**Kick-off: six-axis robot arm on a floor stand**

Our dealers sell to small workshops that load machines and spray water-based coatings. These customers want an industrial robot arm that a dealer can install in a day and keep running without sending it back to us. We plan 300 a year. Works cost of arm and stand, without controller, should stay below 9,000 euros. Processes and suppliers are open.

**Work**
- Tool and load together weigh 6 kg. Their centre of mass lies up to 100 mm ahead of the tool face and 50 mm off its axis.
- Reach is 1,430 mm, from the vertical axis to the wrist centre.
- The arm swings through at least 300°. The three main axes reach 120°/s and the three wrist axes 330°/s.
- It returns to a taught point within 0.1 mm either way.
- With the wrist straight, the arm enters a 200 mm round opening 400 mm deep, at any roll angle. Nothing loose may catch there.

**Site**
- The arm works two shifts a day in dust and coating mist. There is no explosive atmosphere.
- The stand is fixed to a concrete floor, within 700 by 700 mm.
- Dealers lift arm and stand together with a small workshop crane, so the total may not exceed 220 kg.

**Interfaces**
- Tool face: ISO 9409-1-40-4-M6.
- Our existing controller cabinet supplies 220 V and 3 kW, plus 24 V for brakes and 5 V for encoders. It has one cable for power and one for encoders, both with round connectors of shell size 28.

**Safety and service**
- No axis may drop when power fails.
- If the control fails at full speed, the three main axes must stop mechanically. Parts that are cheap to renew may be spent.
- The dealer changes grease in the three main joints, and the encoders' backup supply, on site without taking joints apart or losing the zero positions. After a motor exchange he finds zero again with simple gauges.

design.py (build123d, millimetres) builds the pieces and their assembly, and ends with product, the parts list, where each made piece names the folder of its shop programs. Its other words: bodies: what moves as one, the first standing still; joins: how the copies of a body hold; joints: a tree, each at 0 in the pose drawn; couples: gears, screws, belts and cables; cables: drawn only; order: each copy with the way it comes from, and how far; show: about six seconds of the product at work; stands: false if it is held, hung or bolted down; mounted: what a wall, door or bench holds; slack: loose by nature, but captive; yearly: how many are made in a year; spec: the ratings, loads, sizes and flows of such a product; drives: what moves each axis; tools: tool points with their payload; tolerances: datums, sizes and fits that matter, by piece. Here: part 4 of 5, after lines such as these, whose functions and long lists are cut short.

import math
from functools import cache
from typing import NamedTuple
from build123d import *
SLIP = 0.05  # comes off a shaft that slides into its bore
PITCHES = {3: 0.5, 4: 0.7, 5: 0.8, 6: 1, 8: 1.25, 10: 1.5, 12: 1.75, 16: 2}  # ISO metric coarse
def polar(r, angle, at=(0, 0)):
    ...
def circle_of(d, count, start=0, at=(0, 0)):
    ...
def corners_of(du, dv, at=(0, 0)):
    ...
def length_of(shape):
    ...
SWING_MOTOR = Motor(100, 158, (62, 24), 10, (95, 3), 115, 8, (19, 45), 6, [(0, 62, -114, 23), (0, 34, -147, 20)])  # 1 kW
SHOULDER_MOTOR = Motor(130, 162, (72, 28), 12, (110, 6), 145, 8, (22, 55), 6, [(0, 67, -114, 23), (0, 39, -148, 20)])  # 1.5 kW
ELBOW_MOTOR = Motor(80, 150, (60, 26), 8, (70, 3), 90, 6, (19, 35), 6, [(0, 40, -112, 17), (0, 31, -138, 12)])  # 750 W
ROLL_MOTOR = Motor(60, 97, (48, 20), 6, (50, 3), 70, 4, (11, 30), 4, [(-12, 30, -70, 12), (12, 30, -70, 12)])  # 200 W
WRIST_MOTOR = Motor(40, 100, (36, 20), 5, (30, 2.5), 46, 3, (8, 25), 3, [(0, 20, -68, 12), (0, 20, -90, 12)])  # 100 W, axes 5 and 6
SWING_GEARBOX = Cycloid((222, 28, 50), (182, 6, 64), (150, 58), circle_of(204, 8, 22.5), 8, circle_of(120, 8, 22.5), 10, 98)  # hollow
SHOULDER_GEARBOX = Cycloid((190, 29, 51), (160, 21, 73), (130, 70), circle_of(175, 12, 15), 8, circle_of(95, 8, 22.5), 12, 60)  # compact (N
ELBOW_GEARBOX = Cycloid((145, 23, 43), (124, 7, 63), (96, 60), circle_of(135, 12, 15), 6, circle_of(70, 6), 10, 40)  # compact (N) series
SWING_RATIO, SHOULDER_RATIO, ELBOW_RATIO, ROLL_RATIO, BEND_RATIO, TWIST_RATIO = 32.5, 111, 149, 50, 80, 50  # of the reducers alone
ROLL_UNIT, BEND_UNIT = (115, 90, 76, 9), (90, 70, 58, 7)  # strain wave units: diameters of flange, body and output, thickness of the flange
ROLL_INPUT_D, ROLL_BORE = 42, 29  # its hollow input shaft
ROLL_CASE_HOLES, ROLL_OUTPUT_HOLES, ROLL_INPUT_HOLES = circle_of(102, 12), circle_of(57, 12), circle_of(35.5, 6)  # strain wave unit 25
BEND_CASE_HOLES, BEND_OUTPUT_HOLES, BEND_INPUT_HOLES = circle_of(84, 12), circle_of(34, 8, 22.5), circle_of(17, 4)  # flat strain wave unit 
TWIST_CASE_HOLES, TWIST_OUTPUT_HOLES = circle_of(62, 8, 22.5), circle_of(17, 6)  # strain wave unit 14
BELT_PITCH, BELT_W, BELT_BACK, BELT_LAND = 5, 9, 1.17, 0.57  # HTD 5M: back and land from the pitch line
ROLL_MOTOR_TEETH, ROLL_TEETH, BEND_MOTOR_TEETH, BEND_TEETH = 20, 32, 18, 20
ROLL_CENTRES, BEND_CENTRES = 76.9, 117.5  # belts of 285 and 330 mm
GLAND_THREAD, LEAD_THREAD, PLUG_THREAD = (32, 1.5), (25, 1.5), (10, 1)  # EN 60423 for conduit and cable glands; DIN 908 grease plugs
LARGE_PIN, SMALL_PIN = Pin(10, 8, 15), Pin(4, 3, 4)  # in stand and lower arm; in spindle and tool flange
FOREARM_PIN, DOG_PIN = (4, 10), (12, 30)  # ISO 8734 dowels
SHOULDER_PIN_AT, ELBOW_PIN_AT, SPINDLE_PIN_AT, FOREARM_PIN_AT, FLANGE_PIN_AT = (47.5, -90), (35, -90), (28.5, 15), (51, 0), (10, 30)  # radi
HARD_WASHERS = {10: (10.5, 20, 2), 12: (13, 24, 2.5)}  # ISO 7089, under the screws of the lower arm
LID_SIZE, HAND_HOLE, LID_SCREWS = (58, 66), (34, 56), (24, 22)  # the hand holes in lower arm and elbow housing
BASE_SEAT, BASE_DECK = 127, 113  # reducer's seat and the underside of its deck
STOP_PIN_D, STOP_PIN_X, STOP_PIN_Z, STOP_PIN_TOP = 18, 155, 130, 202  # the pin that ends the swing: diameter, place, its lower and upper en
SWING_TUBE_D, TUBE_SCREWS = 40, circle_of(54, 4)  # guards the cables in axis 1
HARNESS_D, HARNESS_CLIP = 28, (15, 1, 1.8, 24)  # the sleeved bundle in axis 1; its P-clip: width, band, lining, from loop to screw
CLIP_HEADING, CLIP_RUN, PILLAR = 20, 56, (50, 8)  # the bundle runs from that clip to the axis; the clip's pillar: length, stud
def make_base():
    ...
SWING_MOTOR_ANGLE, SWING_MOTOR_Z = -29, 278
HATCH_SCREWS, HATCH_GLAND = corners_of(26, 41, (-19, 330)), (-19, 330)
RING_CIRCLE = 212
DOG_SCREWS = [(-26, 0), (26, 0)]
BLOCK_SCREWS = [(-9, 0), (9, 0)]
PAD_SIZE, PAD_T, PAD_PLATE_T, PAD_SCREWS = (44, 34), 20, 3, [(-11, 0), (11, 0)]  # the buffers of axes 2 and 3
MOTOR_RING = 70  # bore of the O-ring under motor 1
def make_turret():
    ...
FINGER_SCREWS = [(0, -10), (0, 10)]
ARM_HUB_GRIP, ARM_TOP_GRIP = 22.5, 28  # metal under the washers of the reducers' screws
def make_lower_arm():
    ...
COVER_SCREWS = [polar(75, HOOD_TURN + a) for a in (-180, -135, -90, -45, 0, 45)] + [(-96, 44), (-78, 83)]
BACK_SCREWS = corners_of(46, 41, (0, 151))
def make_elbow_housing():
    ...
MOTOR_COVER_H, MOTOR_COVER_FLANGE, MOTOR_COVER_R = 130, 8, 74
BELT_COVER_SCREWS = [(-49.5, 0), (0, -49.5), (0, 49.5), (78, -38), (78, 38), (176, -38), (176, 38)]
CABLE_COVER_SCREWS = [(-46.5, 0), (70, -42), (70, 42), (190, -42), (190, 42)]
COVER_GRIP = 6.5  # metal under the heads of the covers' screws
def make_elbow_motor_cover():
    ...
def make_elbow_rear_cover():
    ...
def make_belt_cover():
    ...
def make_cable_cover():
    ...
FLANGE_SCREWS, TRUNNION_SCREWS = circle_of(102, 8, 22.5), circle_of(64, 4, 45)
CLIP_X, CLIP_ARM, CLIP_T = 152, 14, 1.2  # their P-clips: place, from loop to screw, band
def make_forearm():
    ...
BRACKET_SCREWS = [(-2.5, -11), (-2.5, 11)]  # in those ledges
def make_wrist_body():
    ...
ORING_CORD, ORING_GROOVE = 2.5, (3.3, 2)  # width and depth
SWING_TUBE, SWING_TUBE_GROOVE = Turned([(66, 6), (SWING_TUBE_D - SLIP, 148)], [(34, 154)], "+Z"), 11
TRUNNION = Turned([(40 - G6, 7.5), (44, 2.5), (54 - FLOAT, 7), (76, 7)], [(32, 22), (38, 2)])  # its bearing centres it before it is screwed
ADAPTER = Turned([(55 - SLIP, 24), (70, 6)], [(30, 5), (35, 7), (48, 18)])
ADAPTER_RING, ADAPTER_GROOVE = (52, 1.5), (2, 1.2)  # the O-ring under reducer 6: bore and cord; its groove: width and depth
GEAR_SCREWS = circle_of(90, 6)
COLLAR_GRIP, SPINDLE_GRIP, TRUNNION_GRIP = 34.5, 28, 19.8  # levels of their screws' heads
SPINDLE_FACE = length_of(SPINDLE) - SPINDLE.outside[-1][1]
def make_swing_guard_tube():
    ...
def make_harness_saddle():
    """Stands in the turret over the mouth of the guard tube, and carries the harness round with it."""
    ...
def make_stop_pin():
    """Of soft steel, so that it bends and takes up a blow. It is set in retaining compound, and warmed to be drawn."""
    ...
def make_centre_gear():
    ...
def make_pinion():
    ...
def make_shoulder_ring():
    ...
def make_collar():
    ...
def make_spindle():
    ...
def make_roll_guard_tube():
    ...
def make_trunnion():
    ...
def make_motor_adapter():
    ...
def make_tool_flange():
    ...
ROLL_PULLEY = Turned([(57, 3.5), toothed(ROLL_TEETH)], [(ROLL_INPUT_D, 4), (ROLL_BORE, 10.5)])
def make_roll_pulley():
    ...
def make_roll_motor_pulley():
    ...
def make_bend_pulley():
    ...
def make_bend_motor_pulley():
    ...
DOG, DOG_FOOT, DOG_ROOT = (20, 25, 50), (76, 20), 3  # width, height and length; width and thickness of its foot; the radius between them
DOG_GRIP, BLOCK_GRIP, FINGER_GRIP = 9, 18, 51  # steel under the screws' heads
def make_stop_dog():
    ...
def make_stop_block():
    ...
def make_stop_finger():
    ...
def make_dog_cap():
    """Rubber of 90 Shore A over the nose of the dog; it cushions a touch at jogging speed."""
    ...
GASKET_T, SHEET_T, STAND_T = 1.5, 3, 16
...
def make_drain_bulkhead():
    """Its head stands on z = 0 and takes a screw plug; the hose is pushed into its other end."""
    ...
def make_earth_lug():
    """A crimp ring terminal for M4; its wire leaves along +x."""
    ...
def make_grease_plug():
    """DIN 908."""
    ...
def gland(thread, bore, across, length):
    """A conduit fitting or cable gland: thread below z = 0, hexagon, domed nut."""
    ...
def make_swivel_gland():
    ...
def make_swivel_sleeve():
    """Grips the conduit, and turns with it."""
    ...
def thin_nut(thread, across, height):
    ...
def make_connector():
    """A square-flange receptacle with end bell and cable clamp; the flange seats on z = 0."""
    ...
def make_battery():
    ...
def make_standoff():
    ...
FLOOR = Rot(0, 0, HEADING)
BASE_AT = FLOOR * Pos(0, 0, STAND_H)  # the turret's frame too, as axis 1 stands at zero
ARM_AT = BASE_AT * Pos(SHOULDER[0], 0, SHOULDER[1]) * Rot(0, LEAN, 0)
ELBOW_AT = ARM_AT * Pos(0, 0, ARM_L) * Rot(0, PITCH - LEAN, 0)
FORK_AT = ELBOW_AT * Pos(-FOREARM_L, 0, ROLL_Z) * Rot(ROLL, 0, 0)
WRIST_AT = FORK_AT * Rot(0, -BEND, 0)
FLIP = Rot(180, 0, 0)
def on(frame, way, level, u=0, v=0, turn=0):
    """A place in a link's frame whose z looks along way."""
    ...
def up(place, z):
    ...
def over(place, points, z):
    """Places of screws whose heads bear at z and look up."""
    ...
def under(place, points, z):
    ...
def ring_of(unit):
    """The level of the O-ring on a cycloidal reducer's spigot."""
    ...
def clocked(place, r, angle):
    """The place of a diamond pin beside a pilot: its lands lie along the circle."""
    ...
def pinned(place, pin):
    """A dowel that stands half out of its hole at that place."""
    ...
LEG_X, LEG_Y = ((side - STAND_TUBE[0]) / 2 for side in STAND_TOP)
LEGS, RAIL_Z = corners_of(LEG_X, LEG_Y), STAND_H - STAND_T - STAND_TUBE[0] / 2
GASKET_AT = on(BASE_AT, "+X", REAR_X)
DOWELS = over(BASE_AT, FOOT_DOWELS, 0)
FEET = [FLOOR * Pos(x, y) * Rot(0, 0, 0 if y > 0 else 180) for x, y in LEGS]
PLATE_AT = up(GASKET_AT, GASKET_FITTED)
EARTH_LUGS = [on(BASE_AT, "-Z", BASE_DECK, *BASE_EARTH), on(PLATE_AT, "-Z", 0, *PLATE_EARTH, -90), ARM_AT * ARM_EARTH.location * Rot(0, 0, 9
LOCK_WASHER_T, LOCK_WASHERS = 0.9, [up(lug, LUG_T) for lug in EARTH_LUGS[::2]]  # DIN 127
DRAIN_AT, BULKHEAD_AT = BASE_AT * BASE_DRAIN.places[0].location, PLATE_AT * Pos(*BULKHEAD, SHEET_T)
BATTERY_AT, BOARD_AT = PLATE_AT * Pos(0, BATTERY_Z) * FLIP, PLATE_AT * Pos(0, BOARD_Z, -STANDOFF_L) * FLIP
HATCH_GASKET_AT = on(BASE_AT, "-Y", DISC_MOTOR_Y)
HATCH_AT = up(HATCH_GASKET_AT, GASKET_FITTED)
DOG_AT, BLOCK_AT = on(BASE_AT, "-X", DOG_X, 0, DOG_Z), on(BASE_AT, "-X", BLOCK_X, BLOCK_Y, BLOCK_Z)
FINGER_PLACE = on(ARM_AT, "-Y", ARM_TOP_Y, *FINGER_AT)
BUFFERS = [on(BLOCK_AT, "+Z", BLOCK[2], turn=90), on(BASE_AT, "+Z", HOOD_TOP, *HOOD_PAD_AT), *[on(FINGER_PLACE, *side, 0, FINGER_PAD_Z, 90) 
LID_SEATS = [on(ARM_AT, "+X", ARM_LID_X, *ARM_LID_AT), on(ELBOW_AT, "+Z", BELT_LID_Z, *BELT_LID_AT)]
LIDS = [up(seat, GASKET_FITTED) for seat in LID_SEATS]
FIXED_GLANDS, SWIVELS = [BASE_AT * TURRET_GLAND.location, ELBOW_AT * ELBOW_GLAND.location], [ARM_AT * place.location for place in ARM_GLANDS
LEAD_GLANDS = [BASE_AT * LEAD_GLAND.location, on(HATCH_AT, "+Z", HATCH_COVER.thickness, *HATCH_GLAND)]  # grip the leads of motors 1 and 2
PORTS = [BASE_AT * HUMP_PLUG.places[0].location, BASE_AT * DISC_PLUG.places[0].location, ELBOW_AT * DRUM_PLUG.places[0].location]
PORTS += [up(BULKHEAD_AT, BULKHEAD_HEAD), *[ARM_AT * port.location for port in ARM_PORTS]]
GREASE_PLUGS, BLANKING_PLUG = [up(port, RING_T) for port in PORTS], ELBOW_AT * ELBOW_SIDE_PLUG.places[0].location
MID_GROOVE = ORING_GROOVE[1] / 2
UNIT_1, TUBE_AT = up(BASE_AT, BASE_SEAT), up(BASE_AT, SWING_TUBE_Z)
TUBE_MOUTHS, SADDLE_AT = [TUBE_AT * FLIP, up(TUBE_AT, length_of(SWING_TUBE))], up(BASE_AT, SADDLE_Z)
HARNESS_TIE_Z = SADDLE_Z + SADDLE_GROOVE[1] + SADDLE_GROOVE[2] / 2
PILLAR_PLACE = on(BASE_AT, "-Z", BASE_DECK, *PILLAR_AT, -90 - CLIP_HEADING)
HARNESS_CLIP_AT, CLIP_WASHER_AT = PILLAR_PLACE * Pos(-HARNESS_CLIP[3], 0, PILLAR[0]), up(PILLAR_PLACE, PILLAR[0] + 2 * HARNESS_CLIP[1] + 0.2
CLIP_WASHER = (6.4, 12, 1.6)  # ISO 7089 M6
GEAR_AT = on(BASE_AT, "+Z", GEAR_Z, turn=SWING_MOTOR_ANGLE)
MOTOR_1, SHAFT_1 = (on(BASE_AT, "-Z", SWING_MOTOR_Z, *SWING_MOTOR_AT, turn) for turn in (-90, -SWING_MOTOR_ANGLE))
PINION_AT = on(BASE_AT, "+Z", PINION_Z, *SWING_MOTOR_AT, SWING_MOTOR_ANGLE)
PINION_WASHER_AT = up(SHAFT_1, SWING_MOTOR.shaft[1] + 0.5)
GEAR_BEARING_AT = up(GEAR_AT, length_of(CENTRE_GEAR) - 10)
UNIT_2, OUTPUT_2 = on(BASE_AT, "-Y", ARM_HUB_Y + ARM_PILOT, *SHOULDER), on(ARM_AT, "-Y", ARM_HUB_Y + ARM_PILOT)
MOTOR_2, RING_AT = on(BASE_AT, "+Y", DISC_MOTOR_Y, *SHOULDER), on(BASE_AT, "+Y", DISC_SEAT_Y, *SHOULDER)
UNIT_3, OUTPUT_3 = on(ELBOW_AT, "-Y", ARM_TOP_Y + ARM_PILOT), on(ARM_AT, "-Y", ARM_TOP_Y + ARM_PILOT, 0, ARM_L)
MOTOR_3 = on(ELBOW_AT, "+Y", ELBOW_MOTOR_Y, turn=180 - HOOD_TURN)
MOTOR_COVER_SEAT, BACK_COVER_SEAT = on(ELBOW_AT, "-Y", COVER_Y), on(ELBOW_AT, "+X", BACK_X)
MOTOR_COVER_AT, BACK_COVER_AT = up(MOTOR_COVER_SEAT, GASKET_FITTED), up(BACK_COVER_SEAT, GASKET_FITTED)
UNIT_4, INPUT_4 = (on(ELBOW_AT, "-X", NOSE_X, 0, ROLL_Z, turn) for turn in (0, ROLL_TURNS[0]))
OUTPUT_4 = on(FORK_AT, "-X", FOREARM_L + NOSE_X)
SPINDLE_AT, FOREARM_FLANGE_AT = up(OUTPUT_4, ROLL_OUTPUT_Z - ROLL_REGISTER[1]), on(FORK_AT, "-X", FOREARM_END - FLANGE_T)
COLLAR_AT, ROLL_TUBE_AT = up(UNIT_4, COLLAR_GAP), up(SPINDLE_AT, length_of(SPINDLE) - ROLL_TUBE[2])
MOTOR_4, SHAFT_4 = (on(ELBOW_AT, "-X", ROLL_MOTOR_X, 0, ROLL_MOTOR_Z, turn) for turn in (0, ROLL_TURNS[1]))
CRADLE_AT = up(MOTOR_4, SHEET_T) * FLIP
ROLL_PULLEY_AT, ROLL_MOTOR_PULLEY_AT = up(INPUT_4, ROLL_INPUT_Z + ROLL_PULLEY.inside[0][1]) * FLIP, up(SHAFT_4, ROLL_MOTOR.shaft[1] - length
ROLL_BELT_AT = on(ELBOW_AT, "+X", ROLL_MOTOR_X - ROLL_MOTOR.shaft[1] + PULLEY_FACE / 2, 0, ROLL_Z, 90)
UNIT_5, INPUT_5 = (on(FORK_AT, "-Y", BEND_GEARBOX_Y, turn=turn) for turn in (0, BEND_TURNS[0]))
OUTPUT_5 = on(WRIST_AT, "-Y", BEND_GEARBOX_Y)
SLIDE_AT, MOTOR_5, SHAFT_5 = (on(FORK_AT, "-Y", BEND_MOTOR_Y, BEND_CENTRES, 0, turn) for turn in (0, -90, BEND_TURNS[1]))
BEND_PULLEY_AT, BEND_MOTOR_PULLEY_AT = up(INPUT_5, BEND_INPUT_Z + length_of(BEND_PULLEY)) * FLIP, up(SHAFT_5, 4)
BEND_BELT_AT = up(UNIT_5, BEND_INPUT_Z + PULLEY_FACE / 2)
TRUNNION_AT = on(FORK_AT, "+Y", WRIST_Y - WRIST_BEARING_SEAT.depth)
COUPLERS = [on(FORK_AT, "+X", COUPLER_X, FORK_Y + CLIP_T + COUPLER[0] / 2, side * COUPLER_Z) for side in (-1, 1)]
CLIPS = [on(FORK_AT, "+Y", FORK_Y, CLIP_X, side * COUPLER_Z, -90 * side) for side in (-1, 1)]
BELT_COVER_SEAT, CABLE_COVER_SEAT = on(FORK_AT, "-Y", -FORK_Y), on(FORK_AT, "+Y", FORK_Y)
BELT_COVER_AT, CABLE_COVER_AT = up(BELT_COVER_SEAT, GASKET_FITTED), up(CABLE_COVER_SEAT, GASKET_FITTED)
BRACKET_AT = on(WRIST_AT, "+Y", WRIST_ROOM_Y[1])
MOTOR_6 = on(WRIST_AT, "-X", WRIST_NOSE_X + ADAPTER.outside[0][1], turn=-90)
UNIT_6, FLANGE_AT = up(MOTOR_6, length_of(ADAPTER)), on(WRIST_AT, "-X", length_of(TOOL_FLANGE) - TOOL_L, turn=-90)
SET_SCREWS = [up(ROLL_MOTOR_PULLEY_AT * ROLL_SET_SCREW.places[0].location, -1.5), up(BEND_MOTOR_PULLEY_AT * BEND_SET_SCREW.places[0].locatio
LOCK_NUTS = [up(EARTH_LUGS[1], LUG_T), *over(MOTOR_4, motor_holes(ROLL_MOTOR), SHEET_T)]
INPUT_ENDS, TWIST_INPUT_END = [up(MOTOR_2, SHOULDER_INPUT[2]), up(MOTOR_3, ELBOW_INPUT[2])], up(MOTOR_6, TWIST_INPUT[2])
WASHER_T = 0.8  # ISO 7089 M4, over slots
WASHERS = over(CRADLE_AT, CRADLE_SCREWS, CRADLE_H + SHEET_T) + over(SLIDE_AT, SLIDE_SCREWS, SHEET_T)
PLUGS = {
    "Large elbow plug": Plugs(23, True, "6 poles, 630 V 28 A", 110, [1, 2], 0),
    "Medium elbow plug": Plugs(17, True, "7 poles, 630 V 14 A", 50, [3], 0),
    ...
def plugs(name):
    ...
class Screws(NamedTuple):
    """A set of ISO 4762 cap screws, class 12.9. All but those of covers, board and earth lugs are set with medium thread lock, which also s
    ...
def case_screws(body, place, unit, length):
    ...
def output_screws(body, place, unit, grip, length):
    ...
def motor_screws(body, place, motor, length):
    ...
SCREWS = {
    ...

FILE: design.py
    "Standoff screw": Screws("base", 3, 6, over(PLATE_AT, STANDOFFS, SHEET_T)),
    "Board screw": Screws("base", 3, 6, over(BOARD_AT, BOARD_SCREWS, BOARD[2])),
    "Guard tube screw": Screws("base", 5, 12, under(TUBE_AT, TUBE_SCREWS, 0)),
    "Harness clip screw": Screws("base", 6, 12, [up(CLIP_WASHER_AT, CLIP_WASHER[2])]),
    "Swing output screw": output_screws("base", UNIT_1, SWING_GEARBOX, BASE_SEAT - BASE_DECK, 30),
    "Swing case screw": case_screws("turret", UNIT_1, SWING_GEARBOX, 35),
    "Centre gear screw": Screws("swing input", 6, 16, over(GEAR_AT, GEAR_SCREWS, 11.5)),
    "Pinion screw": Screws("swing rotor", 6, 16, [up(PINION_WASHER_AT, 2)]),
    "Swing motor screw": motor_screws("turret", MOTOR_1, SWING_MOTOR, 20),
    "Hatch screw": Screws("turret", 4, 10, over(HATCH_AT, HATCH_SCREWS, HATCH_COVER.thickness)),
    "Dog screw": Screws("turret", 10, 25, over(DOG_AT, DOG_SCREWS, DOG_GRIP)),
    "Block screw": Screws("turret", 6, 30, over(BLOCK_AT, BLOCK_SCREWS, BLOCK_GRIP)),
    "Front buffer screw": Screws("turret", 5, 10, over(BUFFERS[0], PAD_SCREWS, PAD_PLATE_T)),
    "Rear buffer screw": Screws("turret", 5, 10, over(BUFFERS[1], PAD_SCREWS, PAD_PLATE_T)),
    "Shoulder case screw": case_screws("turret", UNIT_2, SHOULDER_GEARBOX, 35),
    "Shoulder ring screw": Screws("turret", 5, 16, over(RING_AT, circle_of(RING_CIRCLE, 8, 22.5), 6)),
    "Shoulder motor screw": motor_screws("turret", MOTOR_2, SHOULDER_MOTOR, 25),
    "Shoulder input screw": Screws("shoulder rotor", 6, 40, [up(INPUT_ENDS[0], RING_T)]),
    "Shoulder output screw": output_screws("lower arm", OUTPUT_2, SHOULDER_GEARBOX, ARM_HUB_GRIP + HARD_WASHERS[12][2], 40),
    "Finger screw": Screws("lower arm", 8, 70, over(FINGER_PLACE, FINGER_SCREWS, FINGER_GRIP)),
    "Finger buffer screw": Screws("lower arm", 5, 10, over(BUFFERS[2], PAD_SCREWS, PAD_PLATE_T)),
    "Stretch buffer screw": Screws("lower arm", 5, 10, over(BUFFERS[3], PAD_SCREWS, PAD_PLATE_T)),
    "Arm earth screw": Screws("lower arm", 4, 10, [up(LOCK_WASHERS[1], LOCK_WASHER_T)]),
    "Arm lid screw": Screws("lower arm", 4, 10, over(LIDS[0], corners_of(*LID_SCREWS), HAND_HOLE_LID.thickness)),
    "Elbow output screw": output_screws("lower arm", OUTPUT_3, ELBOW_GEARBOX, ARM_TOP_GRIP + HARD_WASHERS[10][2], 45),
    "Elbow case screw": case_screws("elbow", UNIT_3, ELBOW_GEARBOX, 35),
    "Elbow motor screw": motor_screws("elbow", MOTOR_3, ELBOW_MOTOR, 20),
    "Elbow input screw": Screws("elbow rotor", 6, 70, [up(INPUT_ENDS[1], RING_T)]),
    "Motor cover screw": Screws("elbow", 4, 16, over(MOTOR_COVER_AT, COVER_SCREWS, MOTOR_COVER_FLANGE)),
    "Rear cover screw": Screws("elbow", 4, 14, over(BACK_COVER_AT, BACK_SCREWS, COVER_GRIP)),
    "Belt lid screw": Screws("elbow", 4, 10, over(LIDS[1], corners_of(*LID_SCREWS), HAND_HOLE_LID.thickness)),
    "Roll case screw": Screws("elbow", 4, 45, over(COLLAR_AT, ROLL_CASE_HOLES, COLLAR_GRIP)),
    "Roll motor screw": motor_screws("elbow", MOTOR_4, ROLL_MOTOR, 16),
    "Cradle screw": Screws("elbow", 4, 10, [up(p, WASHER_T) for p in WASHERS[:4]]),
    "Roll pulley screw": Screws("roll input", 3, 14, over(ROLL_PULLEY_AT, ROLL_INPUT_HOLES, length_of(ROLL_PULLEY))),
    "Spindle screw": Screws("forearm", 4, 30, over(SPINDLE_AT, ROLL_OUTPUT_HOLES, SPINDLE_GRIP)),
    "Forearm screw": Screws("forearm", 6, 20, over(FOREARM_FLANGE_AT, FLANGE_SCREWS, 0)),
    "Bend case screw": Screws("forearm", 3, 14, over(UNIT_5, BEND_CASE_HOLES, BEND_UNIT[3])),
    "Bend motor screw": motor_screws("forearm", MOTOR_5, WRIST_MOTOR, 8),
    "Slide screw": Screws("forearm", 4, 12, [up(p, WASHER_T) for p in WASHERS[4:]]),
    "Trunnion screw": Screws("forearm", 4, 10, over(TRUNNION_AT, TRUNNION_SCREWS, TRUNNION_GRIP)),
    "Clip screw": Screws("forearm", 4, 8, [clip * Pos(CLIP_ARM, 0, 2 * CLIP_T + 0.2) for clip in CLIPS]),
    "Belt cover screw": Screws("forearm", 3, 14, over(BELT_COVER_AT, BELT_COVER_SCREWS, COVER_GRIP)),
    "Cable cover screw": Screws("forearm", 4, 14, over(CABLE_COVER_AT, CABLE_COVER_SCREWS, COVER_GRIP)),
    "Bend pulley screw": Screws("bend input", 3, 12, under(BEND_PULLEY_AT, BEND_INPUT_HOLES, 5)),
    "Bend output screw": Screws("wrist", 3, 12, under(OUTPUT_5, BEND_OUTPUT_HOLES, BEND_OUTPUT_Z - 6)),
    "Bracket screw": Screws("wrist", 3, 6, over(BRACKET_AT, BRACKET_SCREWS, BRACKET_T)),
    "Twist motor screw": motor_screws("wrist", MOTOR_6, WRIST_MOTOR, 10),
    "Twist case screw": Screws("wrist", 3, 20, over(UNIT_6, TWIST_CASE_HOLES, 7)),
    "Twist input screw": Screws("twist rotor", 3, 20, [up(TWIST_INPUT_END, RING_T)]),
    "Tool flange screw": Screws("flange", 3, 10, over(FLANGE_AT, TWIST_OUTPUT_HOLES, 7)),
}


def screws(name):
    _, size, length, places = SCREWS[name]
    return [place * cap_screw(size, length) for place in places]


if __name__ == "__main__":
    foot, leg, long_rail, short_rail, buffer = make_stand_foot(), make_stand_leg(), make_long_rail(), make_short_rail(), make_buffer()
    small_shaft, conduit_gland = motor_shaft(WRIST_MOTOR), gland(GLAND_THREAD[0], GLAND_BORE, GLAND_FLATS, GLAND_L)
    swivel_gland, swivel_sleeve, swing_liner, anchor = make_swivel_gland(), make_swivel_sleeve(), cable_bush(34, 37, 30, 12), make_floor_anchor()
    lead_gland = gland(LEAD_THREAD[0], 17, 29, LEAD_GLAND_L)
    shoulder_washer, elbow_washer, lock_washer = washer(*HARD_WASHERS[12]), washer(*HARD_WASHERS[10]), washer(4.1, 7.6, LOCK_WASHER_T)
    lid, lid_gasket, lead_clip = make_hand_hole_lid(), make_lid_gasket(), make_lead_clip()
    standoff, grease_plug, slot_washer, lock_nut = make_standoff(), make_grease_plug(), washer(4.3, 9, WASHER_T), make_lock_nut()
    buffer_plate, earth_lug, plug_ring, screw_ring = make_buffer_plate(), make_earth_lug(), washer(10.2, 14, RING_T), washer(6.2, 10, RING_T)
    assembly = Compound(children=[
        *[place * foot for place in FEET],  # Stand foot
        *[place * Pos(0, ANCHOR_Y) * anchor for place in FEET],  # Floor anchor
        *[FLOOR * Pos(x, y, STAND_FOOT[1]) * leg for x, y in LEGS],  # Stand leg
        *[on(FLOOR, "+X", -LONG_RAIL_L / 2, y, RAIL_Z) * long_rail for y in (-LEG_Y, LEG_Y)],  # Long rail
        *[on(FLOOR, "-Y", SHORT_RAIL_L / 2, x, RAIL_Z) * short_rail for x in (-LEG_X, LEG_X)],  # Short rail
        up(BASE_AT, -STAND_T) * make_stand_top(),  # Stand top-1
        DOWELS[0] * round_pin(LARGE_PIN),  # Dowel-1
        DOWELS[1] * diamond_pin(LARGE_PIN),  # Diamond pin-1
        BASE_AT * make_base(),  # Base-1
        BASE_AT * Pos(STOP_PIN_X, 0, STOP_PIN_Z) * make_stop_pin(),  # Stop pin-1
        GASKET_AT * make_plate_gasket(),  # Plate gasket-1
        PLATE_AT * make_connector_plate(),  # Connector plate-1
        PLATE_AT * Pos(*CONNECTORS[0], SHEET_T) * make_connector(),  # Power connector-1
        PLATE_AT * Pos(*CONNECTORS[1], SHEET_T) * make_connector(),  # Encoder connector-1
        DRAIN_AT * make_drain_fitting(),  # Drain fitting-1
        BULKHEAD_AT * make_drain_bulkhead(),  # Drain bulkhead-1
        on(PLATE_AT, "-Z", 0, *BULKHEAD) * thin_nut(BULKHEAD_THREAD[0], 17, 4),  # Bulkhead nut-1
        BATTERY_AT * make_battery(),  # Battery-1
        *[place * standoff for place in under(PLATE_AT, STANDOFFS, 0)],  # Standoff
        BOARD_AT * make_battery_board(),  # Battery board-1
        TUBE_AT * make_swing_guard_tube(),  # Swing guard tube-1
        up(TUBE_AT, SWING_TUBE_GROOVE + ORING_GROOVE[0] / 2) * o_ring(SWING_TUBE_D),  # Guard tube O-ring-1
        *[place * swing_liner for place in TUBE_MOUTHS],  # Swing tube liner
        PILLAR_PLACE * make_clip_pillar(),  # Clip pillar-1
        HARNESS_CLIP_AT * make_harness_clip(),  # Harness clip-1
        HARNESS_CLIP_AT * make_harness_clip_lining(),  # Harness clip lining-1
        CLIP_WASHER_AT * washer(*CLIP_WASHER),  # Clip washer-1
        SADDLE_AT * make_harness_saddle(),  # Harness saddle-1
        up(BASE_AT, HARNESS_TIE_Z) * make_harness_tie(),  # Harness tie-1
        UNIT_1 * cycloid_output(SWING_GEARBOX, 57),  # Swing reducer output-1
        UNIT_1 * cycloid_case(SWING_GEARBOX, 57),  # Swing reducer case-1
        UNIT_1 * Rot(0, 0, SWING_MOTOR_ANGLE) * make_swing_input_sleeve(),  # Swing input sleeve-1
        up(UNIT_1, ring_of(SWING_GEARBOX)) * o_ring(SWING_GEARBOX.body[0]),  # Swing O-ring-1
        up(UNIT_1, MID_GROOVE) * face_ring(SWING_GEARBOX.face_ring),  # Swing face O-ring-1
        up(MOTOR_1, SWING_MOTOR.pilot[1] + MID_GROOVE) * face_ring(MOTOR_RING),  # Swing motor O-ring-1
        GEAR_AT * make_centre_gear(),  # Centre gear-1
        GEAR_BEARING_AT * bearing_ring(60, 78, 10, True),  # Gear bearing outer ring-1
        GEAR_BEARING_AT * bearing_ring(60, 78, 10, False),  # Gear bearing inner ring-1
        up(GEAR_BEARING_AT, 19) * FLIP * shaft_seal(SWING_TUBE_D, 62, 7),  # Swing seal-1
        BASE_AT * make_turret(),  # Turret-1
        MOTOR_1 * motor_case(SWING_MOTOR, 3, 4),  # Swing motor-1
        SHAFT_1 * motor_shaft(SWING_MOTOR),  # Swing motor shaft-1
        PINION_AT * make_pinion(),  # Pinion-1
        PINION_WASHER_AT * washer(6.6, 22, 2),  # Pinion washer-1
        HATCH_GASKET_AT * make_hatch_gasket(),  # Hatch gasket-1
        HATCH_AT * make_hatch_cover(),  # Hatch cover-1
        *[place * lead_gland for place in LEAD_GLANDS],  # Lead gland
        on(HATCH_AT, "-Z", 0, *HATCH_GLAND, 90) * thin_nut(LEAD_THREAD[0], 30, 5),  # Gland nut-1
        DOG_AT * make_stop_dog(),  # Stop dog-1
        pinned(DOG_AT, DOG_PIN),  # Dog dowel-1
        up(DOG_AT, DOG_FOOT[1] + DOG_ROOT) * make_dog_cap(),  # Dog cap-1
        BLOCK_AT * make_stop_block(),  # Stop block-1
        *[place * buffer_plate for place in BUFFERS],  # Buffer plate
        *[up(place, PAD_PLATE_T) * buffer for place in BUFFERS],  # Buffer
        *[place * conduit_gland for place in FIXED_GLANDS],  # Conduit gland
        *[place * swivel_gland for place in SWIVELS],  # Swivel gland
        *[place * swivel_sleeve for place in SWIVELS],  # Swivel sleeve
        *[place * grease_plug for place in GREASE_PLUGS],  # Grease plug
        BLANKING_PLUG * grease_plug,  # Blanking plug-1
        UNIT_2 * cycloid_case(SHOULDER_GEARBOX, 37),  # Shoulder reducer case-1
        OUTPUT_2 * cycloid_output(SHOULDER_GEARBOX, 37, SHOULDER_PIN_AT),  # Shoulder reducer output-1
        up(UNIT_2, ring_of(SHOULDER_GEARBOX)) * o_ring(SHOULDER_GEARBOX.body[0]),  # Shoulder O-ring-1
        up(OUTPUT_2, MID_GROOVE) * face_ring(SHOULDER_GEARBOX.face_ring),  # Shoulder face O-ring-1
        up(RING_AT, MID_GROOVE) * face_ring(SHOULDER_GEARBOX.flange[0]),  # Shoulder ring O-ring-1
        MOTOR_2 * input_hub(SHOULDER_MOTOR, *SHOULDER_INPUT),  # Shoulder input gear-1
        up(MOTOR_2, 8) * shaft_seal(35, 52, 7),  # Shoulder input seal-1
        MOTOR_2 * motor_case(SHOULDER_MOTOR, 5),  # Shoulder motor-1
        MOTOR_2 * motor_shaft(SHOULDER_MOTOR),  # Shoulder motor shaft-1
        RING_AT * make_shoulder_ring(),  # Shoulder ring-1
        up(RING_AT, 44) * FLIP * shaft_seal(SHOULDER_GEARBOX.output[0] - SLIP, 160, 12),  # Shoulder output seal-1
        ARM_AT * make_lower_arm(),  # Lower arm-1
        clocked(OUTPUT_2, *SHOULDER_PIN_AT) * diamond_pin(LARGE_PIN),  # Shoulder dowel-1
        clocked(OUTPUT_3, *ELBOW_PIN_AT) * diamond_pin(LARGE_PIN),  # Elbow dowel-1
        *[place * shoulder_washer for place in under(OUTPUT_2, SHOULDER_GEARBOX.output_holes, -ARM_HUB_GRIP)],  # Shoulder washer
        *[place * elbow_washer for place in under(OUTPUT_3, ELBOW_GEARBOX.output_holes, -ARM_TOP_GRIP)],  # Elbow washer
        *[place * lid_gasket for place in LID_SEATS],  # Lid gasket
        *[place * lid for place in LIDS],  # Hand hole lid
        FINGER_PLACE * make_stop_finger(),  # Stop finger-1
        OUTPUT_3 * cycloid_output(ELBOW_GEARBOX, 22, ELBOW_PIN_AT),  # Elbow reducer output-1
        UNIT_3 * cycloid_case(ELBOW_GEARBOX, 22),  # Elbow reducer case-1
        up(UNIT_3, ring_of(ELBOW_GEARBOX)) * o_ring(ELBOW_GEARBOX.body[0]),  # Elbow O-ring-1
        up(OUTPUT_3, MID_GROOVE) * face_ring(ELBOW_GEARBOX.face_ring),  # Elbow face O-ring-1
        MOTOR_3 * input_hub(ELBOW_MOTOR, *ELBOW_INPUT),  # Elbow input gear-1
        up(MOTOR_3, 8) * shaft_seal(30, 47, 7),  # Elbow input seal-1
        MOTOR_3 * motor_case(ELBOW_MOTOR),  # Elbow motor-1
        MOTOR_3 * motor_shaft(ELBOW_MOTOR),  # Elbow motor shaft-1
        ELBOW_AT * make_elbow_housing(),  # Elbow housing-1
        MOTOR_COVER_SEAT * make_motor_cover_gasket(),  # Motor cover gasket-1
        MOTOR_COVER_AT * make_elbow_motor_cover(),  # Elbow motor cover-1
        BACK_COVER_SEAT * make_rear_cover_gasket(),  # Rear cover gasket-1
        BACK_COVER_AT * make_elbow_rear_cover(),  # Elbow rear cover-1
        CRADLE_AT * make_motor_cradle(),  # Motor cradle-1
        MOTOR_4 * motor_case(ROLL_MOTOR),  # Roll motor-1
        SHAFT_4 * motor_shaft(ROLL_MOTOR),  # Roll motor shaft-1
        ROLL_MOTOR_PULLEY_AT * make_roll_motor_pulley(),  # Roll motor pulley-1
        SET_SCREWS[0] * set_screw(4, 6),  # Roll set screw-1
        ROLL_BELT_AT * belt(ROLL_TEETH, ROLL_MOTOR_TEETH, ROLL_CENTRES),  # Roll belt-1
        ROLL_PULLEY_AT * make_roll_pulley(),  # Roll pulley-1
        UNIT_4 * make_roll_reducer_case(),  # Roll reducer case-1
        INPUT_4 * make_roll_reducer_input(),  # Roll reducer input-1
        OUTPUT_4 * make_roll_reducer_output(),  # Roll reducer output-1
        COLLAR_AT * make_collar(),  # Collar-1
        up(COLLAR_AT, 40) * FLIP * shaft_seal(70, 90, 10),  # Spindle seal-1
        SPINDLE_AT * make_spindle(),  # Spindle-1
        clocked(up(OUTPUT_4, ROLL_OUTPUT_Z), *SPINDLE_PIN_AT) * FLIP * diamond_pin(SMALL_PIN),  # Spindle dowel-1
        ROLL_TUBE_AT * make_roll_guard_tube(),  # Roll guard tube-1
        ROLL_TUBE_AT * FLIP * cable_bush(24, 26, 21, 8),  # Guard tube liner-1
        pinned(SPINDLE_AT * Pos(*polar(*FOREARM_PIN_AT), SPINDLE_FACE), FOREARM_PIN),  # Forearm dowel-1
        FORK_AT * make_forearm(),  # Forearm-1
        SLIDE_AT * make_slide_plate(),  # Slide plate-1
        MOTOR_5 * motor_case(WRIST_MOTOR),  # Bend motor-1
        SHAFT_5 * small_shaft,  # Bend motor shaft-1
        BEND_MOTOR_PULLEY_AT * make_bend_motor_pulley(),  # Bend motor pulley-1
        SET_SCREWS[1] * set_screw(3, 5),  # Bend set screw-1
        BEND_BELT_AT * belt(BEND_TEETH, BEND_MOTOR_TEETH, BEND_CENTRES),  # Bend belt-1
        BEND_PULLEY_AT * make_bend_pulley(),  # Bend pulley-1
        UNIT_5 * make_bend_reducer_case(),  # Bend reducer case-1
        INPUT_5 * make_bend_wave_generator(),  # Bend wave generator-1
        OUTPUT_5 * make_bend_reducer_output(),  # Bend reducer output-1
        TRUNNION_AT * make_trunnion(),  # Trunnion-1
        up(TRUNNION_AT, TRUNNION.inside[0][1]) * cable_bush(32, 37, 28, 12),  # Trunnion liner-1
        COUPLERS[0] * make_lead_coupler(),  # Power coupler-1
        COUPLERS[1] * make_lead_coupler(),  # Encoder coupler-1
        *[place * lead_clip for place in CLIPS],  # Lead clip
        TRUNNION_AT * bearing_ring(40, 52, 7, True),  # Wrist bearing outer ring-1
        TRUNNION_AT * bearing_ring(40, 52, 7, False),  # Wrist bearing inner ring-1
        BELT_COVER_SEAT * make_belt_cover_gasket(),  # Belt cover gasket-1
        BELT_COVER_AT * make_belt_cover(),  # Belt cover-1
        CABLE_COVER_SEAT * make_cable_cover_gasket(),  # Cable cover gasket-1
        CABLE_COVER_AT * make_cable_cover(),  # Cable cover-1
        WRIST_AT * make_wrist_body(),  # Wrist body-1
        BRACKET_AT * make_lead_bracket(),  # Lead bracket-1
        up(BRACKET_AT, BRACKET_TIE) * make_lead_tie(),  # Lead tie-1
        MOTOR_6 * make_motor_adapter(),  # Motor adapter-1
        up(MOTOR_6, ADAPTER.inside[0][1]) * shaft_seal(TWIST_INPUT[0], *ADAPTER.inside[1]),  # Twist input seal-1
        up(UNIT_6, -ADAPTER_GROOVE[1] / 2) * face_ring(*ADAPTER_RING),  # Twist O-ring-1
        TWIST_INPUT_END * washer(3.5, 6, RING_T),  # Twist sealing ring-1
        MOTOR_6 * motor_case(WRIST_MOTOR._replace(sockets=[])),  # Twist motor-1
        MOTOR_6 * small_shaft,  # Twist motor shaft-1
        MOTOR_6 * input_hub(WRIST_MOTOR, *TWIST_INPUT),  # Twist wave generator-1

        UNIT_6 * make_twist_reducer_case(),  # Twist reducer case-1
        UNIT_6 * make_twist_reducer_output(),  # Twist reducer output-1
        FLANGE_AT * make_tool_flange(),  # Tool flange-1
        clocked(up(UNIT_6, TWIST_OUTPUT_Z), *FLANGE_PIN_AT) * FLIP * diamond_pin(SMALL_PIN),  # Flange dowel-1
        *plugs("Large elbow plug"),  # Large elbow plug
        *plugs("Medium elbow plug"),  # Medium elbow plug
        *plugs("Small elbow plug"),  # Small elbow plug
        *plugs("Straight plug"),  # Straight plug
        *plugs("Large encoder plug"),  # Large encoder plug
        *plugs("Small encoder plug"),  # Small encoder plug
        *plugs("Straight encoder plug"),  # Straight encoder plug
        *[place * slot_washer for place in WASHERS],  # Washer
        *[place * earth_lug for place in EARTH_LUGS],  # Earth lug
        *[place * lock_washer for place in LOCK_WASHERS],  # Lock washer
        *[place * lock_nut for place in LOCK_NUTS],  # Lock nut
        *[place * plug_ring for place in PORTS],  # Plug sealing ring
        *[place * screw_ring for place in INPUT_ENDS],  # Screw sealing ring
        *screws("Foot screw"),  # Foot screw
        *screws("Plate screw"),  # Plate screw
        *screws("Connector screw"),  # Connector screw
        *screws("Battery screw"),  # Battery screw
        *screws("Base earth screw"),  # Base earth screw
        *screws("Plate earth screw"),  # Plate earth screw
        *screws("Standoff screw"),  # Standoff screw
        *screws("Board screw"),  # Board screw
        *screws("Guard tube screw"),  # Guard tube screw
        *screws("Harness clip screw"),  # Harness clip screw
        *screws("Swing output screw"),  # Swing output screw
        *screws("Swing case screw"),  # Swing case screw
        *screws("Centre gear screw"),  # Centre gear screw
        *screws("Pinion screw"),  # Pinion screw
        *screws("Swing motor screw"),  # Swing motor screw
        *screws("Hatch screw"),  # Hatch screw
        *screws("Dog screw"),  # Dog screw
        *screws("Block screw"),  # Block screw
        *screws("Front buffer screw"),  # Front buffer screw
        *screws("Rear buffer screw"),  # Rear buffer screw
        *screws("Shoulder case screw"),  # Shoulder case screw
        *screws("Shoulder ring screw"),  # Shoulder ring screw
        *screws("Shoulder motor screw"),  # Shoulder motor screw
        *screws("Shoulder input screw"),  # Shoulder input screw
        *screws("Shoulder output screw"),  # Shoulder output screw
        *screws("Finger screw"),  # Finger screw
        *screws("Finger buffer screw"),  # Finger buffer screw
        *screws("Stretch buffer screw"),  # Stretch buffer screw
        *screws("Arm earth screw"),  # Arm earth screw
        *screws("Arm lid screw"),  # Arm lid screw
        *screws("Elbow output screw"),  # Elbow output screw
        *screws("Elbow case screw"),  # Elbow case screw
        *screws("Elbow motor screw"),  # Elbow motor screw
        *screws("Elbow input screw"),  # Elbow input screw
        *screws("Motor cover screw"),  # Motor cover screw
        *screws("Rear cover screw"),  # Rear cover screw
        *screws("Belt lid screw"),  # Belt lid screw
        *screws("Roll case screw"),  # Roll case screw
        *screws("Roll motor screw"),  # Roll motor screw
        *screws("Cradle screw"),  # Cradle screw
        *screws("Roll pulley screw"),  # Roll pulley screw
        *screws("Spindle screw"),  # Spindle screw
        *screws("Forearm screw"),  # Forearm screw
        *screws("Bend case screw"),  # Bend case screw
        *screws("Bend motor screw"),  # Bend motor screw
        *screws("Slide screw"),  # Slide screw
        *screws("Trunnion screw"),  # Trunnion screw
        *screws("Clip screw"),  # Clip screw
        *screws("Belt cover screw"),  # Belt cover screw
        *screws("Cable cover screw"),  # Cable cover screw
        *screws("Bend pulley screw"),  # Bend pulley screw
        *screws("Bend output screw"),  # Bend output screw
        *screws("Bracket screw"),  # Bracket screw
        *screws("Twist motor screw"),  # Twist motor screw
        *screws("Twist case screw"),  # Twist case screw
        *screws("Twist input screw"),  # Twist input screw
        *screws("Tool flange screw"),  # Tool flange screw
    ])


# ---------------------------------------------------------------- what the product is made of
BLUE, GREY, IRON, ALLOY = "#1a2f9e paint", "#6b6b6b paint", "ductile iron", "aluminium A356"  # the foundry delivers the alloy heat-treated to T6
BAR, MILD, CASE_STEEL, C45, NBR, TPU = "aluminium 6061-T6", "mild steel S235", "case-hardening steel 16MnCr5", "steel C45", "rubber NBR", "TPU"
MADE = {
    "Stand foot": (MILD, GREY), "Stand leg": (MILD, GREY), "Long rail": (MILD, GREY), "Short rail": (MILD, GREY), "Stand top": (MILD, GREY),
    "Base": (IRON, BLUE), "Turret": (IRON, BLUE), "Lower arm": (ALLOY, BLUE), "Elbow housing": (ALLOY, BLUE), "Forearm": (ALLOY, BLUE), "Wrist body": (ALLOY, BLUE),
    "Elbow motor cover": (ALLOY, BLUE), "Elbow rear cover": (ALLOY, BLUE), "Belt cover": (ALLOY, BLUE), "Cable cover": (ALLOY, BLUE),
    "Connector plate": (MILD, BLUE), "Hatch cover": (MILD, BLUE), "Motor cradle": (MILD, "zinc steel"), "Slide plate": (MILD, "zinc steel"),
    "Plate gasket": (NBR, "black rubber"), "Hatch gasket": (NBR, "black rubber"), "Dog cap": (NBR, "black rubber"), "Buffer": (TPU, "#8a6a3c rubber"),
    "Stop dog": (C45, "blackened steel"), "Stop block": (C45, "blackened steel"), "Stop finger": (C45, "blackened steel"),
    "Swing guard tube": (C45, "steel"), "Centre gear": (CASE_STEEL, "steel"), "Pinion": (CASE_STEEL, "steel"),
    "Shoulder ring": (BAR, BLUE), "Collar": (BAR, BLUE), "Spindle": (C45, BLUE), "Roll guard tube": (MILD, "blackened steel"),
    "Trunnion": (C45, "blackened steel"), "Motor adapter": (BAR, BLUE), "Tool flange": (C45, "blackened steel"),
    "Roll pulley": (BAR, "aluminium"), "Roll motor pulley": (BAR, "aluminium"), "Bend pulley": (BAR, "aluminium"), "Bend motor pulley": (BAR, "aluminium"),
    "Battery board": ("FR4", "green"), "Buffer plate": (MILD, "blackened steel"), "Hand hole lid": (MILD, BLUE),
    "Stop pin": (MILD, "blackened steel"), "Harness saddle": (BAR, "aluminium"), "Lead bracket": (MILD, "zinc steel"),
    **dict.fromkeys(("Lid gasket", "Motor cover gasket", "Rear cover gasket", "Belt cover gasket", "Cable cover gasket"), (NBR, "black rubber")),
}


def numbers(vector):
    return [round(value, 5) for value in vector]


def origin(place):
    return numbers(place.position)


def heading(place, sign=1):
    return numbers(Plane(place).z_dir * sign)


def thread(male, d, start, end, pitch=0):
    return {"male": male, "d": d, "pitch": pitch or PITCHES[d], "from": numbers(start), "to": numbers(end)}


def tapped(points, d, z, depth):
    return [thread(False, d, (x, y, z), (x, y, z + depth)) for x, y in points]


def bought(name, finish, material, grams, threads=()):
    return {"bought": name, "finish": finish, "material": material, "grams": grams, "threads": list(threads)}


def servo(name, motor, rating, grams):
    label = f"AC servo motor {rating}, multi-turn absolute encoder, oil seal, keyed shaft"
    stubs = [thread(True, d, (x, y, z), (x, y + d / 2, z), 1) for x, y, z, d in motor.sockets]
    end = tapped([(0, 0)], end_screw(motor), motor.shaft[1], -2.5 * end_screw(motor))
    return {name: bought(label, "#141416 paint", "aluminium", 0.75 * grams, stubs), f"{name} shaft": bought(label, "bright steel", "alloy steel", 0.25 * grams, end)}


def unit_parts(label, parts):
    """The parts of one reducer: grams, and tapped holes."""
    return {name: bought(label, "grey steel", "alloy steel", *sizes) for name, sizes in parts.items()}


def output_taps(unit):
    return tapped(unit.output_holes, unit.output_screw, 0, 18)


def bearing(name, size, grams):
    return {f"{name} {ring} ring": bought(f"sealed ball bearing {size}", "ground steel", "bearing steel", grams / 2) for ring in ("outer", "inner")}


def seal(size, grams):
    return bought(f"rotary shaft seal {size}, type A, nbr", "black rubber", "rubber", grams)


def cord_ring(bore, cord=ORING_CORD):
    return {"bought": f"ORING {bore}x{cord}"}


def spigot_ring(d):
    return cord_ring(d - 2 * ORING_GROOVE[1])


def timing_belt(length, grams):
    return bought(f"timing belt HTD 5M, 5 mm pitch, {BELT_W} wide, endless, {length} long", "black rubber", "rubber", grams)


def plug(kind):
    label = f"keyed circular motor plug M{kind.thread}, {'elbow' if kind.elbow else 'straight'}, {kind.rating}"
    return bought(label, "nickel", "zinc", kind.grams, [thread(False, kind.thread, (0, 0, 0), (0, 0, 0.55 * kind.thread), 1)])


def dowel(d, length):
    return bought(f"hardened dowel pin {d} m6 x {length}, steel, ISO 8734", "ground steel", "hardened steel, 60 HRC", round(0.00617 * d * d * length, 1))


def hard_washer(size, grams):
    return bought(f"hardened washer 300 HV for M{size}, {' x '.join(map(str, HARD_WASHERS[size]))}", BLUE, C45, grams)


LINED_CLIP = f"long-legged steel cable clip with rubber lining, for {HARNESS_D} mm and M6"
SWIVEL_FITTING = "swivel conduit fitting M32 x 1.5 for 34 mm corrugated conduit, with strain relief"
GLAND_STUB = [thread(True, GLAND_THREAD[0], (0, 0, 0), (0, 0, -8), GLAND_THREAD[1])]
BOUGHT = {
    **servo("Swing motor", SWING_MOTOR, "220 V 1000 W, 3.18 N m, 3000 rpm, with brake 4 N m", 5500),
    **servo("Shoulder motor", SHOULDER_MOTOR, "220 V 1500 W, 7.16 N m, 2000 rpm, with brake 10 N m", 9000),
    **servo("Elbow motor", ELBOW_MOTOR, "220 V 750 W, 2.39 N m, 3000 rpm, with brake 3.2 N m", 3600),
    **servo("Roll motor", ROLL_MOTOR, "220 V 200 W, 0.64 N m, 3000 rpm, with brake 1.3 N m", 1300),
    **servo("Bend motor", WRIST_MOTOR, "220 V 100 W, 0.32 N m, 3000 rpm, with brake 0.35 N m", 640),
    **servo("Twist motor", WRIST_MOTOR._replace(sockets=[]), "220 V 100 W, 0.32 N m, 3000 rpm, with brake 0.35 N m, flexing leads 500 long", 640),
    **unit_parts(f"cycloidal reducer, hollow, sealed, {SWING_RATIO} to 1, 490 N m, with angular contact main bearings", {
        "Swing reducer case": (6200,), "Swing reducer output": (7500, output_taps(SWING_GEARBOX)), "Swing input sleeve": (900, tapped(GEAR_SCREWS, 6, SLEEVE_TOP, -10))}),
    **unit_parts(f"cycloidal reducer, {SHOULDER_RATIO} to 1, 650 N m, with angular contact main bearings", {
        "Shoulder reducer case": (3600,), "Shoulder reducer output": (6800, output_taps(SHOULDER_GEARBOX)), "Shoulder input gear": (330,)}),
    **unit_parts(f"cycloidal reducer, sealed, {ELBOW_RATIO} to 1, 290 N m, with angular contact main bearings", {
        "Elbow reducer case": (2000,), "Elbow reducer output": (3200, output_taps(ELBOW_GEARBOX)), "Elbow input gear": (250,)}),
    **unit_parts(f"strain wave reducer, sealed hollow unit 25, {ROLL_RATIO} to 1, 39 N m, bore {ROLL_BORE}, with crossed roller bearing", {
        "Roll reducer case": (1428,), "Roll reducer output": (420, tapped(ROLL_OUTPUT_HOLES, 4, ROLL_OUTPUT_Z, -6)), "Roll reducer input": (200, tapped(ROLL_INPUT_HOLES, 3, ROLL_INPUT_Z, 4.5))}),
    **unit_parts(f"strain wave reducer, sealed flat unit 20, {BEND_RATIO} to 1, 24 N m, with input bearings and crossed roller bearing", {
        "Bend reducer case": (290,), "Bend reducer output": (210, tapped(BEND_OUTPUT_HOLES, 3, BEND_OUTPUT_Z, 7)), "Bend wave generator": (100, tapped(BEND_INPUT_HOLES, 3, BEND_INPUT_Z, -6))}),
    **unit_parts(f"strain wave reducer, sealed high-torque unit 14, {TWIST_RATIO} to 1, 7 N m, with crossed roller bearing", {
        "Twist reducer case": (270,), "Twist reducer output": (180, tapped(TWIST_OUTPUT_HOLES, 3, TWIST_OUTPUT_Z, -6)), "Twist wave generator": (80,)}),
    **bearing("Gear bearing", "6812-2RS, 60 x 78 x 10", 104),
    **bearing("Wrist bearing", "6808-2RS, 40 x 52 x 7", 32),
    "Swing seal": seal("40 x 62 x 7", 27), "Shoulder input seal": seal("35 x 52 x 7", 18), "Shoulder output seal": seal("130 x 160 x 12", 150),
    "Elbow input seal": seal("30 x 47 x 7", 16), "Spindle seal": seal("70 x 90 x 10", 52), "Twist input seal": seal("18 x 35 x 7", 10),
    "Guard tube O-ring": spigot_ring(SWING_TUBE_D), "Swing O-ring": spigot_ring(SWING_GEARBOX.body[0]),
    "Shoulder O-ring": spigot_ring(SHOULDER_GEARBOX.body[0]), "Elbow O-ring": spigot_ring(ELBOW_GEARBOX.body[0]),
    "Swing face O-ring": cord_ring(SWING_GEARBOX.face_ring), "Shoulder face O-ring": cord_ring(SHOULDER_GEARBOX.face_ring), "Elbow face O-ring": cord_ring(ELBOW_GEARBOX.face_ring),
    "Swing motor O-ring": cord_ring(MOTOR_RING), "Shoulder ring O-ring": cord_ring(SHOULDER_GEARBOX.flange[0]), "Twist O-ring": cord_ring(*ADAPTER_RING),
    "Plug sealing ring": bought("flat sealing ring DIN 7603 10 x 14 x 1, copper, for M10", "copper", "copper, annealed", 0.64),
    "Screw sealing ring": bought("flat sealing ring DIN 7603 6 x 10 x 1, copper, for M6", "copper", "copper, annealed", 0.43),
    "Twist sealing ring": bought("flat sealing ring 3.5 x 6 x 1, copper, for M3", "copper", "copper, annealed", 0.17),
    "Earth lug": bought("bare ring terminal 2.5 mm2, M4", "tin", "copper, tinned", 1.3),
    "Dowel": bought("round locating pin, head 10 g6 x 15, shank 8 m6 x 15, hardened and ground", "ground steel", "alloy steel", 15),
    **dict.fromkeys(("Diamond pin", "Shoulder dowel", "Elbow dowel"), bought("diamond locating pin, head 10 g6 x 15, shank 8 m6 x 15, hardened and ground", "ground steel", "alloy steel", 12)),
    **dict.fromkeys(("Spindle dowel", "Flange dowel"), bought("diamond locating pin, head 4 g6 x 4, shank 3 m6 x 4, hardened and ground", "ground steel", "alloy steel", 0.5)),
    "Forearm dowel": dowel(*FOREARM_PIN), "Dog dowel": dowel(*DOG_PIN),
    "Shoulder washer": hard_washer(12, 6.3), "Elbow washer": hard_washer(10, 3.6),
    "Lock washer": bought("spring lock washer M4, DIN 127 B", "zinc steel", "spring steel", 0.2),
    "Roll belt": timing_belt(285, 9), "Bend belt": timing_belt(330, 10),
    **{name: plug(kind) for name, kind in PLUGS.items()},
    "Power coupler": bought("push-pull cable connector size 1B, plug and free socket, key G, 6 poles, 250 V 7 A", "nickel", "brass", 32),
    "Encoder coupler": bought("push-pull cable connector size 1B, plug and free socket, key A, 7 poles, 250 V 7 A", "nickel", "brass", 32),
    "Lead clip": bought("nylon P-clip 12 mm, for M4", "black plastic", "PA6", 1) | {"flexible": True},
    "Trunnion liner": bought("nylon cable bushing for a 32 hole, bore 28, 14 long", "black plastic", "PA6", 3.5),
    "Swing tube liner": bought("nylon cable bushing for a 34 hole, bore 30, 14 long", "black plastic", "PA6", 3.5),
    "Harness clip": bought(LINED_CLIP, "zinc steel", "zinc steel", 17), "Harness clip lining": bought(LINED_CLIP, "black rubber", "rubber", 3.8) | {"flexible": True},
    "Clip pillar": bought(f"male-female hexagon standoff M6 x {PILLAR[0]} + {PILLAR[1]}, 10 across flats, steel", "zinc steel", MILD, 33, [
        thread(True, 6, (0, 0, 0), (0, 0, -PILLAR[1])), *tapped([(0, 0)], 6, PILLAR[0], -12)]),
    "Harness tie": bought("cable tie 4.8 x 200, nylon, 220 N", "black plastic", "pa66", 1.45) | {"flexible": True},
    "Lead tie": bought("cable tie 2.5 x 100, nylon, 80 N", "black plastic", "pa66", 0.3) | {"flexible": True},
    "Floor anchor": bought("wedge anchor M12 with washer and nut, zinc-plated", "zinc steel", MILD, 48),
    "Guard tube liner": bought("nylon cable bushing for a 24 hole, bore 21, 10 long", "black plastic", "PA6", 1.3),
    "Drain fitting": bought("push-in grease fitting M10 x 1, 8 mm tube, straight", "nickel", "brass", 18, [thread(True, PLUG_THREAD[0], (0, 0, 0), (0, 0, -7), PLUG_THREAD[1])]),
    "Drain bulkhead": bought("push-in bulkhead fitting M14 x 1, 8 mm tube, tapped M10 x 1", "nickel", "brass", 35, [
        thread(True, BULKHEAD_THREAD[0], (0, 0, 0), (0, 0, -BULKHEAD_L), BULKHEAD_THREAD[1]), thread(False, PLUG_THREAD[0], (0, 0, BULKHEAD_HEAD), (0, 0, 1), PLUG_THREAD[1])]),
    "Bulkhead nut": bought("lock nut M14 x 1 for a bulkhead fitting", "nickel", "brass", 3, [thread(False, BULKHEAD_THREAD[0], (0, 0, 0), (0, 0, 4), BULKHEAD_THREAD[1])]),
    "Power connector": bought("circular connector MIL-DTL-5015 MS3100A28-21P, 37 pins, 250 V 13 A, with cable clamp MS3057-16", "nickel", "aluminium", 170),
    "Encoder connector": bought("circular connector MIL-DTL-5015 MS3100A28-12P, 26 pins, 250 V 13 A, with cable clamp MS3057-16", "nickel", "aluminium", 160),
    "Battery": bought("encoder backup pack, 2 x ER14505 primary lithium cells, 3.6 V, with fuse, lead and plug", "black plastic", "ABS", 50),
    "Standoff": bought("brass hexagon spacer M3 x 10, tapped through", "brass", "brass", 1.8, tapped([(0, 0)], 3, 0, 5) + tapped([(0, 0)], 3, STANDOFF_L, -5)),
    "Gland nut": bought("lock nut M25 x 1.5 for a cable gland", "black plastic", "PA6", 2, [thread(False, LEAD_THREAD[0], (0, 0, 0), (0, 0, 5), LEAD_THREAD[1])]),
    "Conduit gland": bought("conduit fitting M32 x 1.5 for 34 mm corrugated conduit, with strain relief", "black plastic", "PA6", 32, GLAND_STUB),
    "Swivel gland": bought(SWIVEL_FITTING, "black plastic", "PA6", 13, GLAND_STUB), "Swivel sleeve": bought(SWIVEL_FITTING, "black plastic", "PA6", 20),
    "Lead gland": bought("cable gland M25 x 1.5 with two-hole insert", "black plastic", "PA6", 16, [thread(True, LEAD_THREAD[0], (0, 0, 0), (0, 0, -8), LEAD_THREAD[1])]),
    **dict.fromkeys(("Grease plug", "Blanking plug"), bought("screw plug DIN908 M10x1, steel, hexagon socket 5", BLUE, MILD, 7.3, [thread(True, PLUG_THREAD[0], (0, 0, -1.5), (0, 0, -8), PLUG_THREAD[1])])),
    "Pinion washer": bought("washer DIN 440 M6, 6.6 x 22 x 2", "zinc steel", MILD, 5.4),
    "Washer": {"bought": "ISO7089 M4"}, "Clip washer": {"bought": "ISO7089 M6"}, "Lock nut": {"bought": "ISO10511 M4"},
    "Roll set screw": {"bought": "ISO4026 M4x6"}, "Bend set screw": {"bought": "ISO4026 M3x5"},
    **{name: {"bought": f"ISO4762 M{s.size}x{s.length}", "finish": "blackened steel"} for name, s in SCREWS.items()},
}
for name in ("Twist reducer case", "Elbow reducer case", "Elbow case screw"):  # sprayed with their links
    BOUGHT[name]["finish"] = BLUE
for name in ("Belt cover screw", "Cable cover screw", "Motor cover screw", "Forearm screw", "Twist case screw", "Shoulder output screw", "Elbow output screw", "Shoulder ring screw"):
    BOUGHT[name]["finish"] = BLUE


def copies(names):
    """Copy names from a list such as "Base, Buffer 1 2": the first copy, all of a set of screws, or those numbered."""
    found = []
    for words in map(str.split, names.split(",")):
        name, which = " ".join(w for w in words if not w.isdigit()), [w for w in words if w.isdigit()]
        found += [" ".join(words)] if name[0] == "@" else [f"{name}-{k}" for k in which or range(1, 1 + (len(SCREWS[name].places) if name in SCREWS else 1))]
    return found


LINKS = {
    "base": "Base, Swing reducer output, Swing guard tube",
    "turret": """Turret, Swing reducer case, Swing O-ring, Swing motor O-ring, Gear bearing outer ring, Swing seal, Swing motor, Hatch gasket, Hatch cover, Gland nut, Lead gland 1 2,
        Harness saddle, Harness tie, Stop dog, Dog dowel, Dog cap, Stop block, Buffer plate 1 2, Buffer 1 2, Conduit gland 1, Grease plug 1 2, Plug sealing ring 1 2,
        Shoulder reducer case, Shoulder O-ring, Shoulder input seal, Shoulder motor, Shoulder ring, Shoulder ring O-ring, Shoulder output seal, Large elbow plug 1 2, Large encoder plug 1 2""",
    "swing input": "Swing input sleeve, Centre gear, Gear bearing inner ring",
    "swing rotor": "Swing motor shaft, Pinion, Pinion washer",
    "lower arm": """Lower arm, Shoulder reducer output, Shoulder face O-ring, Shoulder dowel, Shoulder washer 1 2 3 4 5 6 7 8,
        Elbow reducer output, Elbow face O-ring, Elbow dowel, Elbow washer 1 2 3 4 5 6, Stop finger, Buffer plate 3 4, Buffer 3 4,
        Swivel gland 1 2, Grease plug 5 6, Plug sealing ring 5 6, Earth lug 3, Lock washer 2, Lid gasket 1, Hand hole lid 1""",
    "shoulder swivel": "Swivel sleeve 1",
    "elbow swivel": "Swivel sleeve 2",
    "shoulder rotor": "Shoulder motor shaft, Shoulder input gear, Screw sealing ring 1",
    "elbow": """Elbow housing, Elbow reducer case, Elbow O-ring, Elbow input seal, Elbow motor, Elbow motor cover, Elbow rear cover, Motor cradle, Roll motor,
        Roll belt, Roll reducer case, Collar, Spindle seal, Conduit gland 2, Grease plug 3, Plug sealing ring 3, Blanking plug, Lid gasket 2, Hand hole lid 2,
        Motor cover gasket, Rear cover gasket, Medium elbow plug, Straight encoder plug 1, Small elbow plug, Small encoder plug, Lock nut 2 3 4 5, Washer 1 2 3 4""",
    "elbow rotor": "Elbow motor shaft, Elbow input gear, Screw sealing ring 2",
    "roll input": "Roll reducer input, Roll pulley",
    "roll rotor": "Roll motor shaft, Roll motor pulley, Roll set screw",
    "forearm": """Forearm, Roll reducer output, Spindle, Spindle dowel, Forearm dowel, Roll guard tube, Guard tube liner, Slide plate, Bend motor, Bend belt, Bend reducer case,
        Trunnion, Trunnion liner, Wrist bearing inner ring, Belt cover gasket, Belt cover, Cable cover gasket, Cable cover, Straight plug, Straight encoder plug 2,
        Power coupler, Encoder coupler, Lead clip 1 2, Washer 5 6 7 8""",
    "bend input": "Bend wave generator, Bend pulley",
    "bend rotor": "Bend motor shaft, Bend motor pulley, Bend set screw",
    "wrist": "Wrist body, Bend reducer output, Wrist bearing outer ring, Lead bracket, Lead tie, Motor adapter, Twist input seal, Twist O-ring, Twist motor, Twist reducer case",
    "twist rotor": "Twist motor shaft, Twist wave generator, Twist sealing ring",
    "flange": "Tool flange, Twist reducer output, Flange dowel",
}
WELDS = [("Stand foot", k, "Stand leg", k) for k in (1, 2, 3, 4)] + [("Stand top", 1, "Stand leg", k) for k in (1, 2, 3, 4)]  # MAG fillets
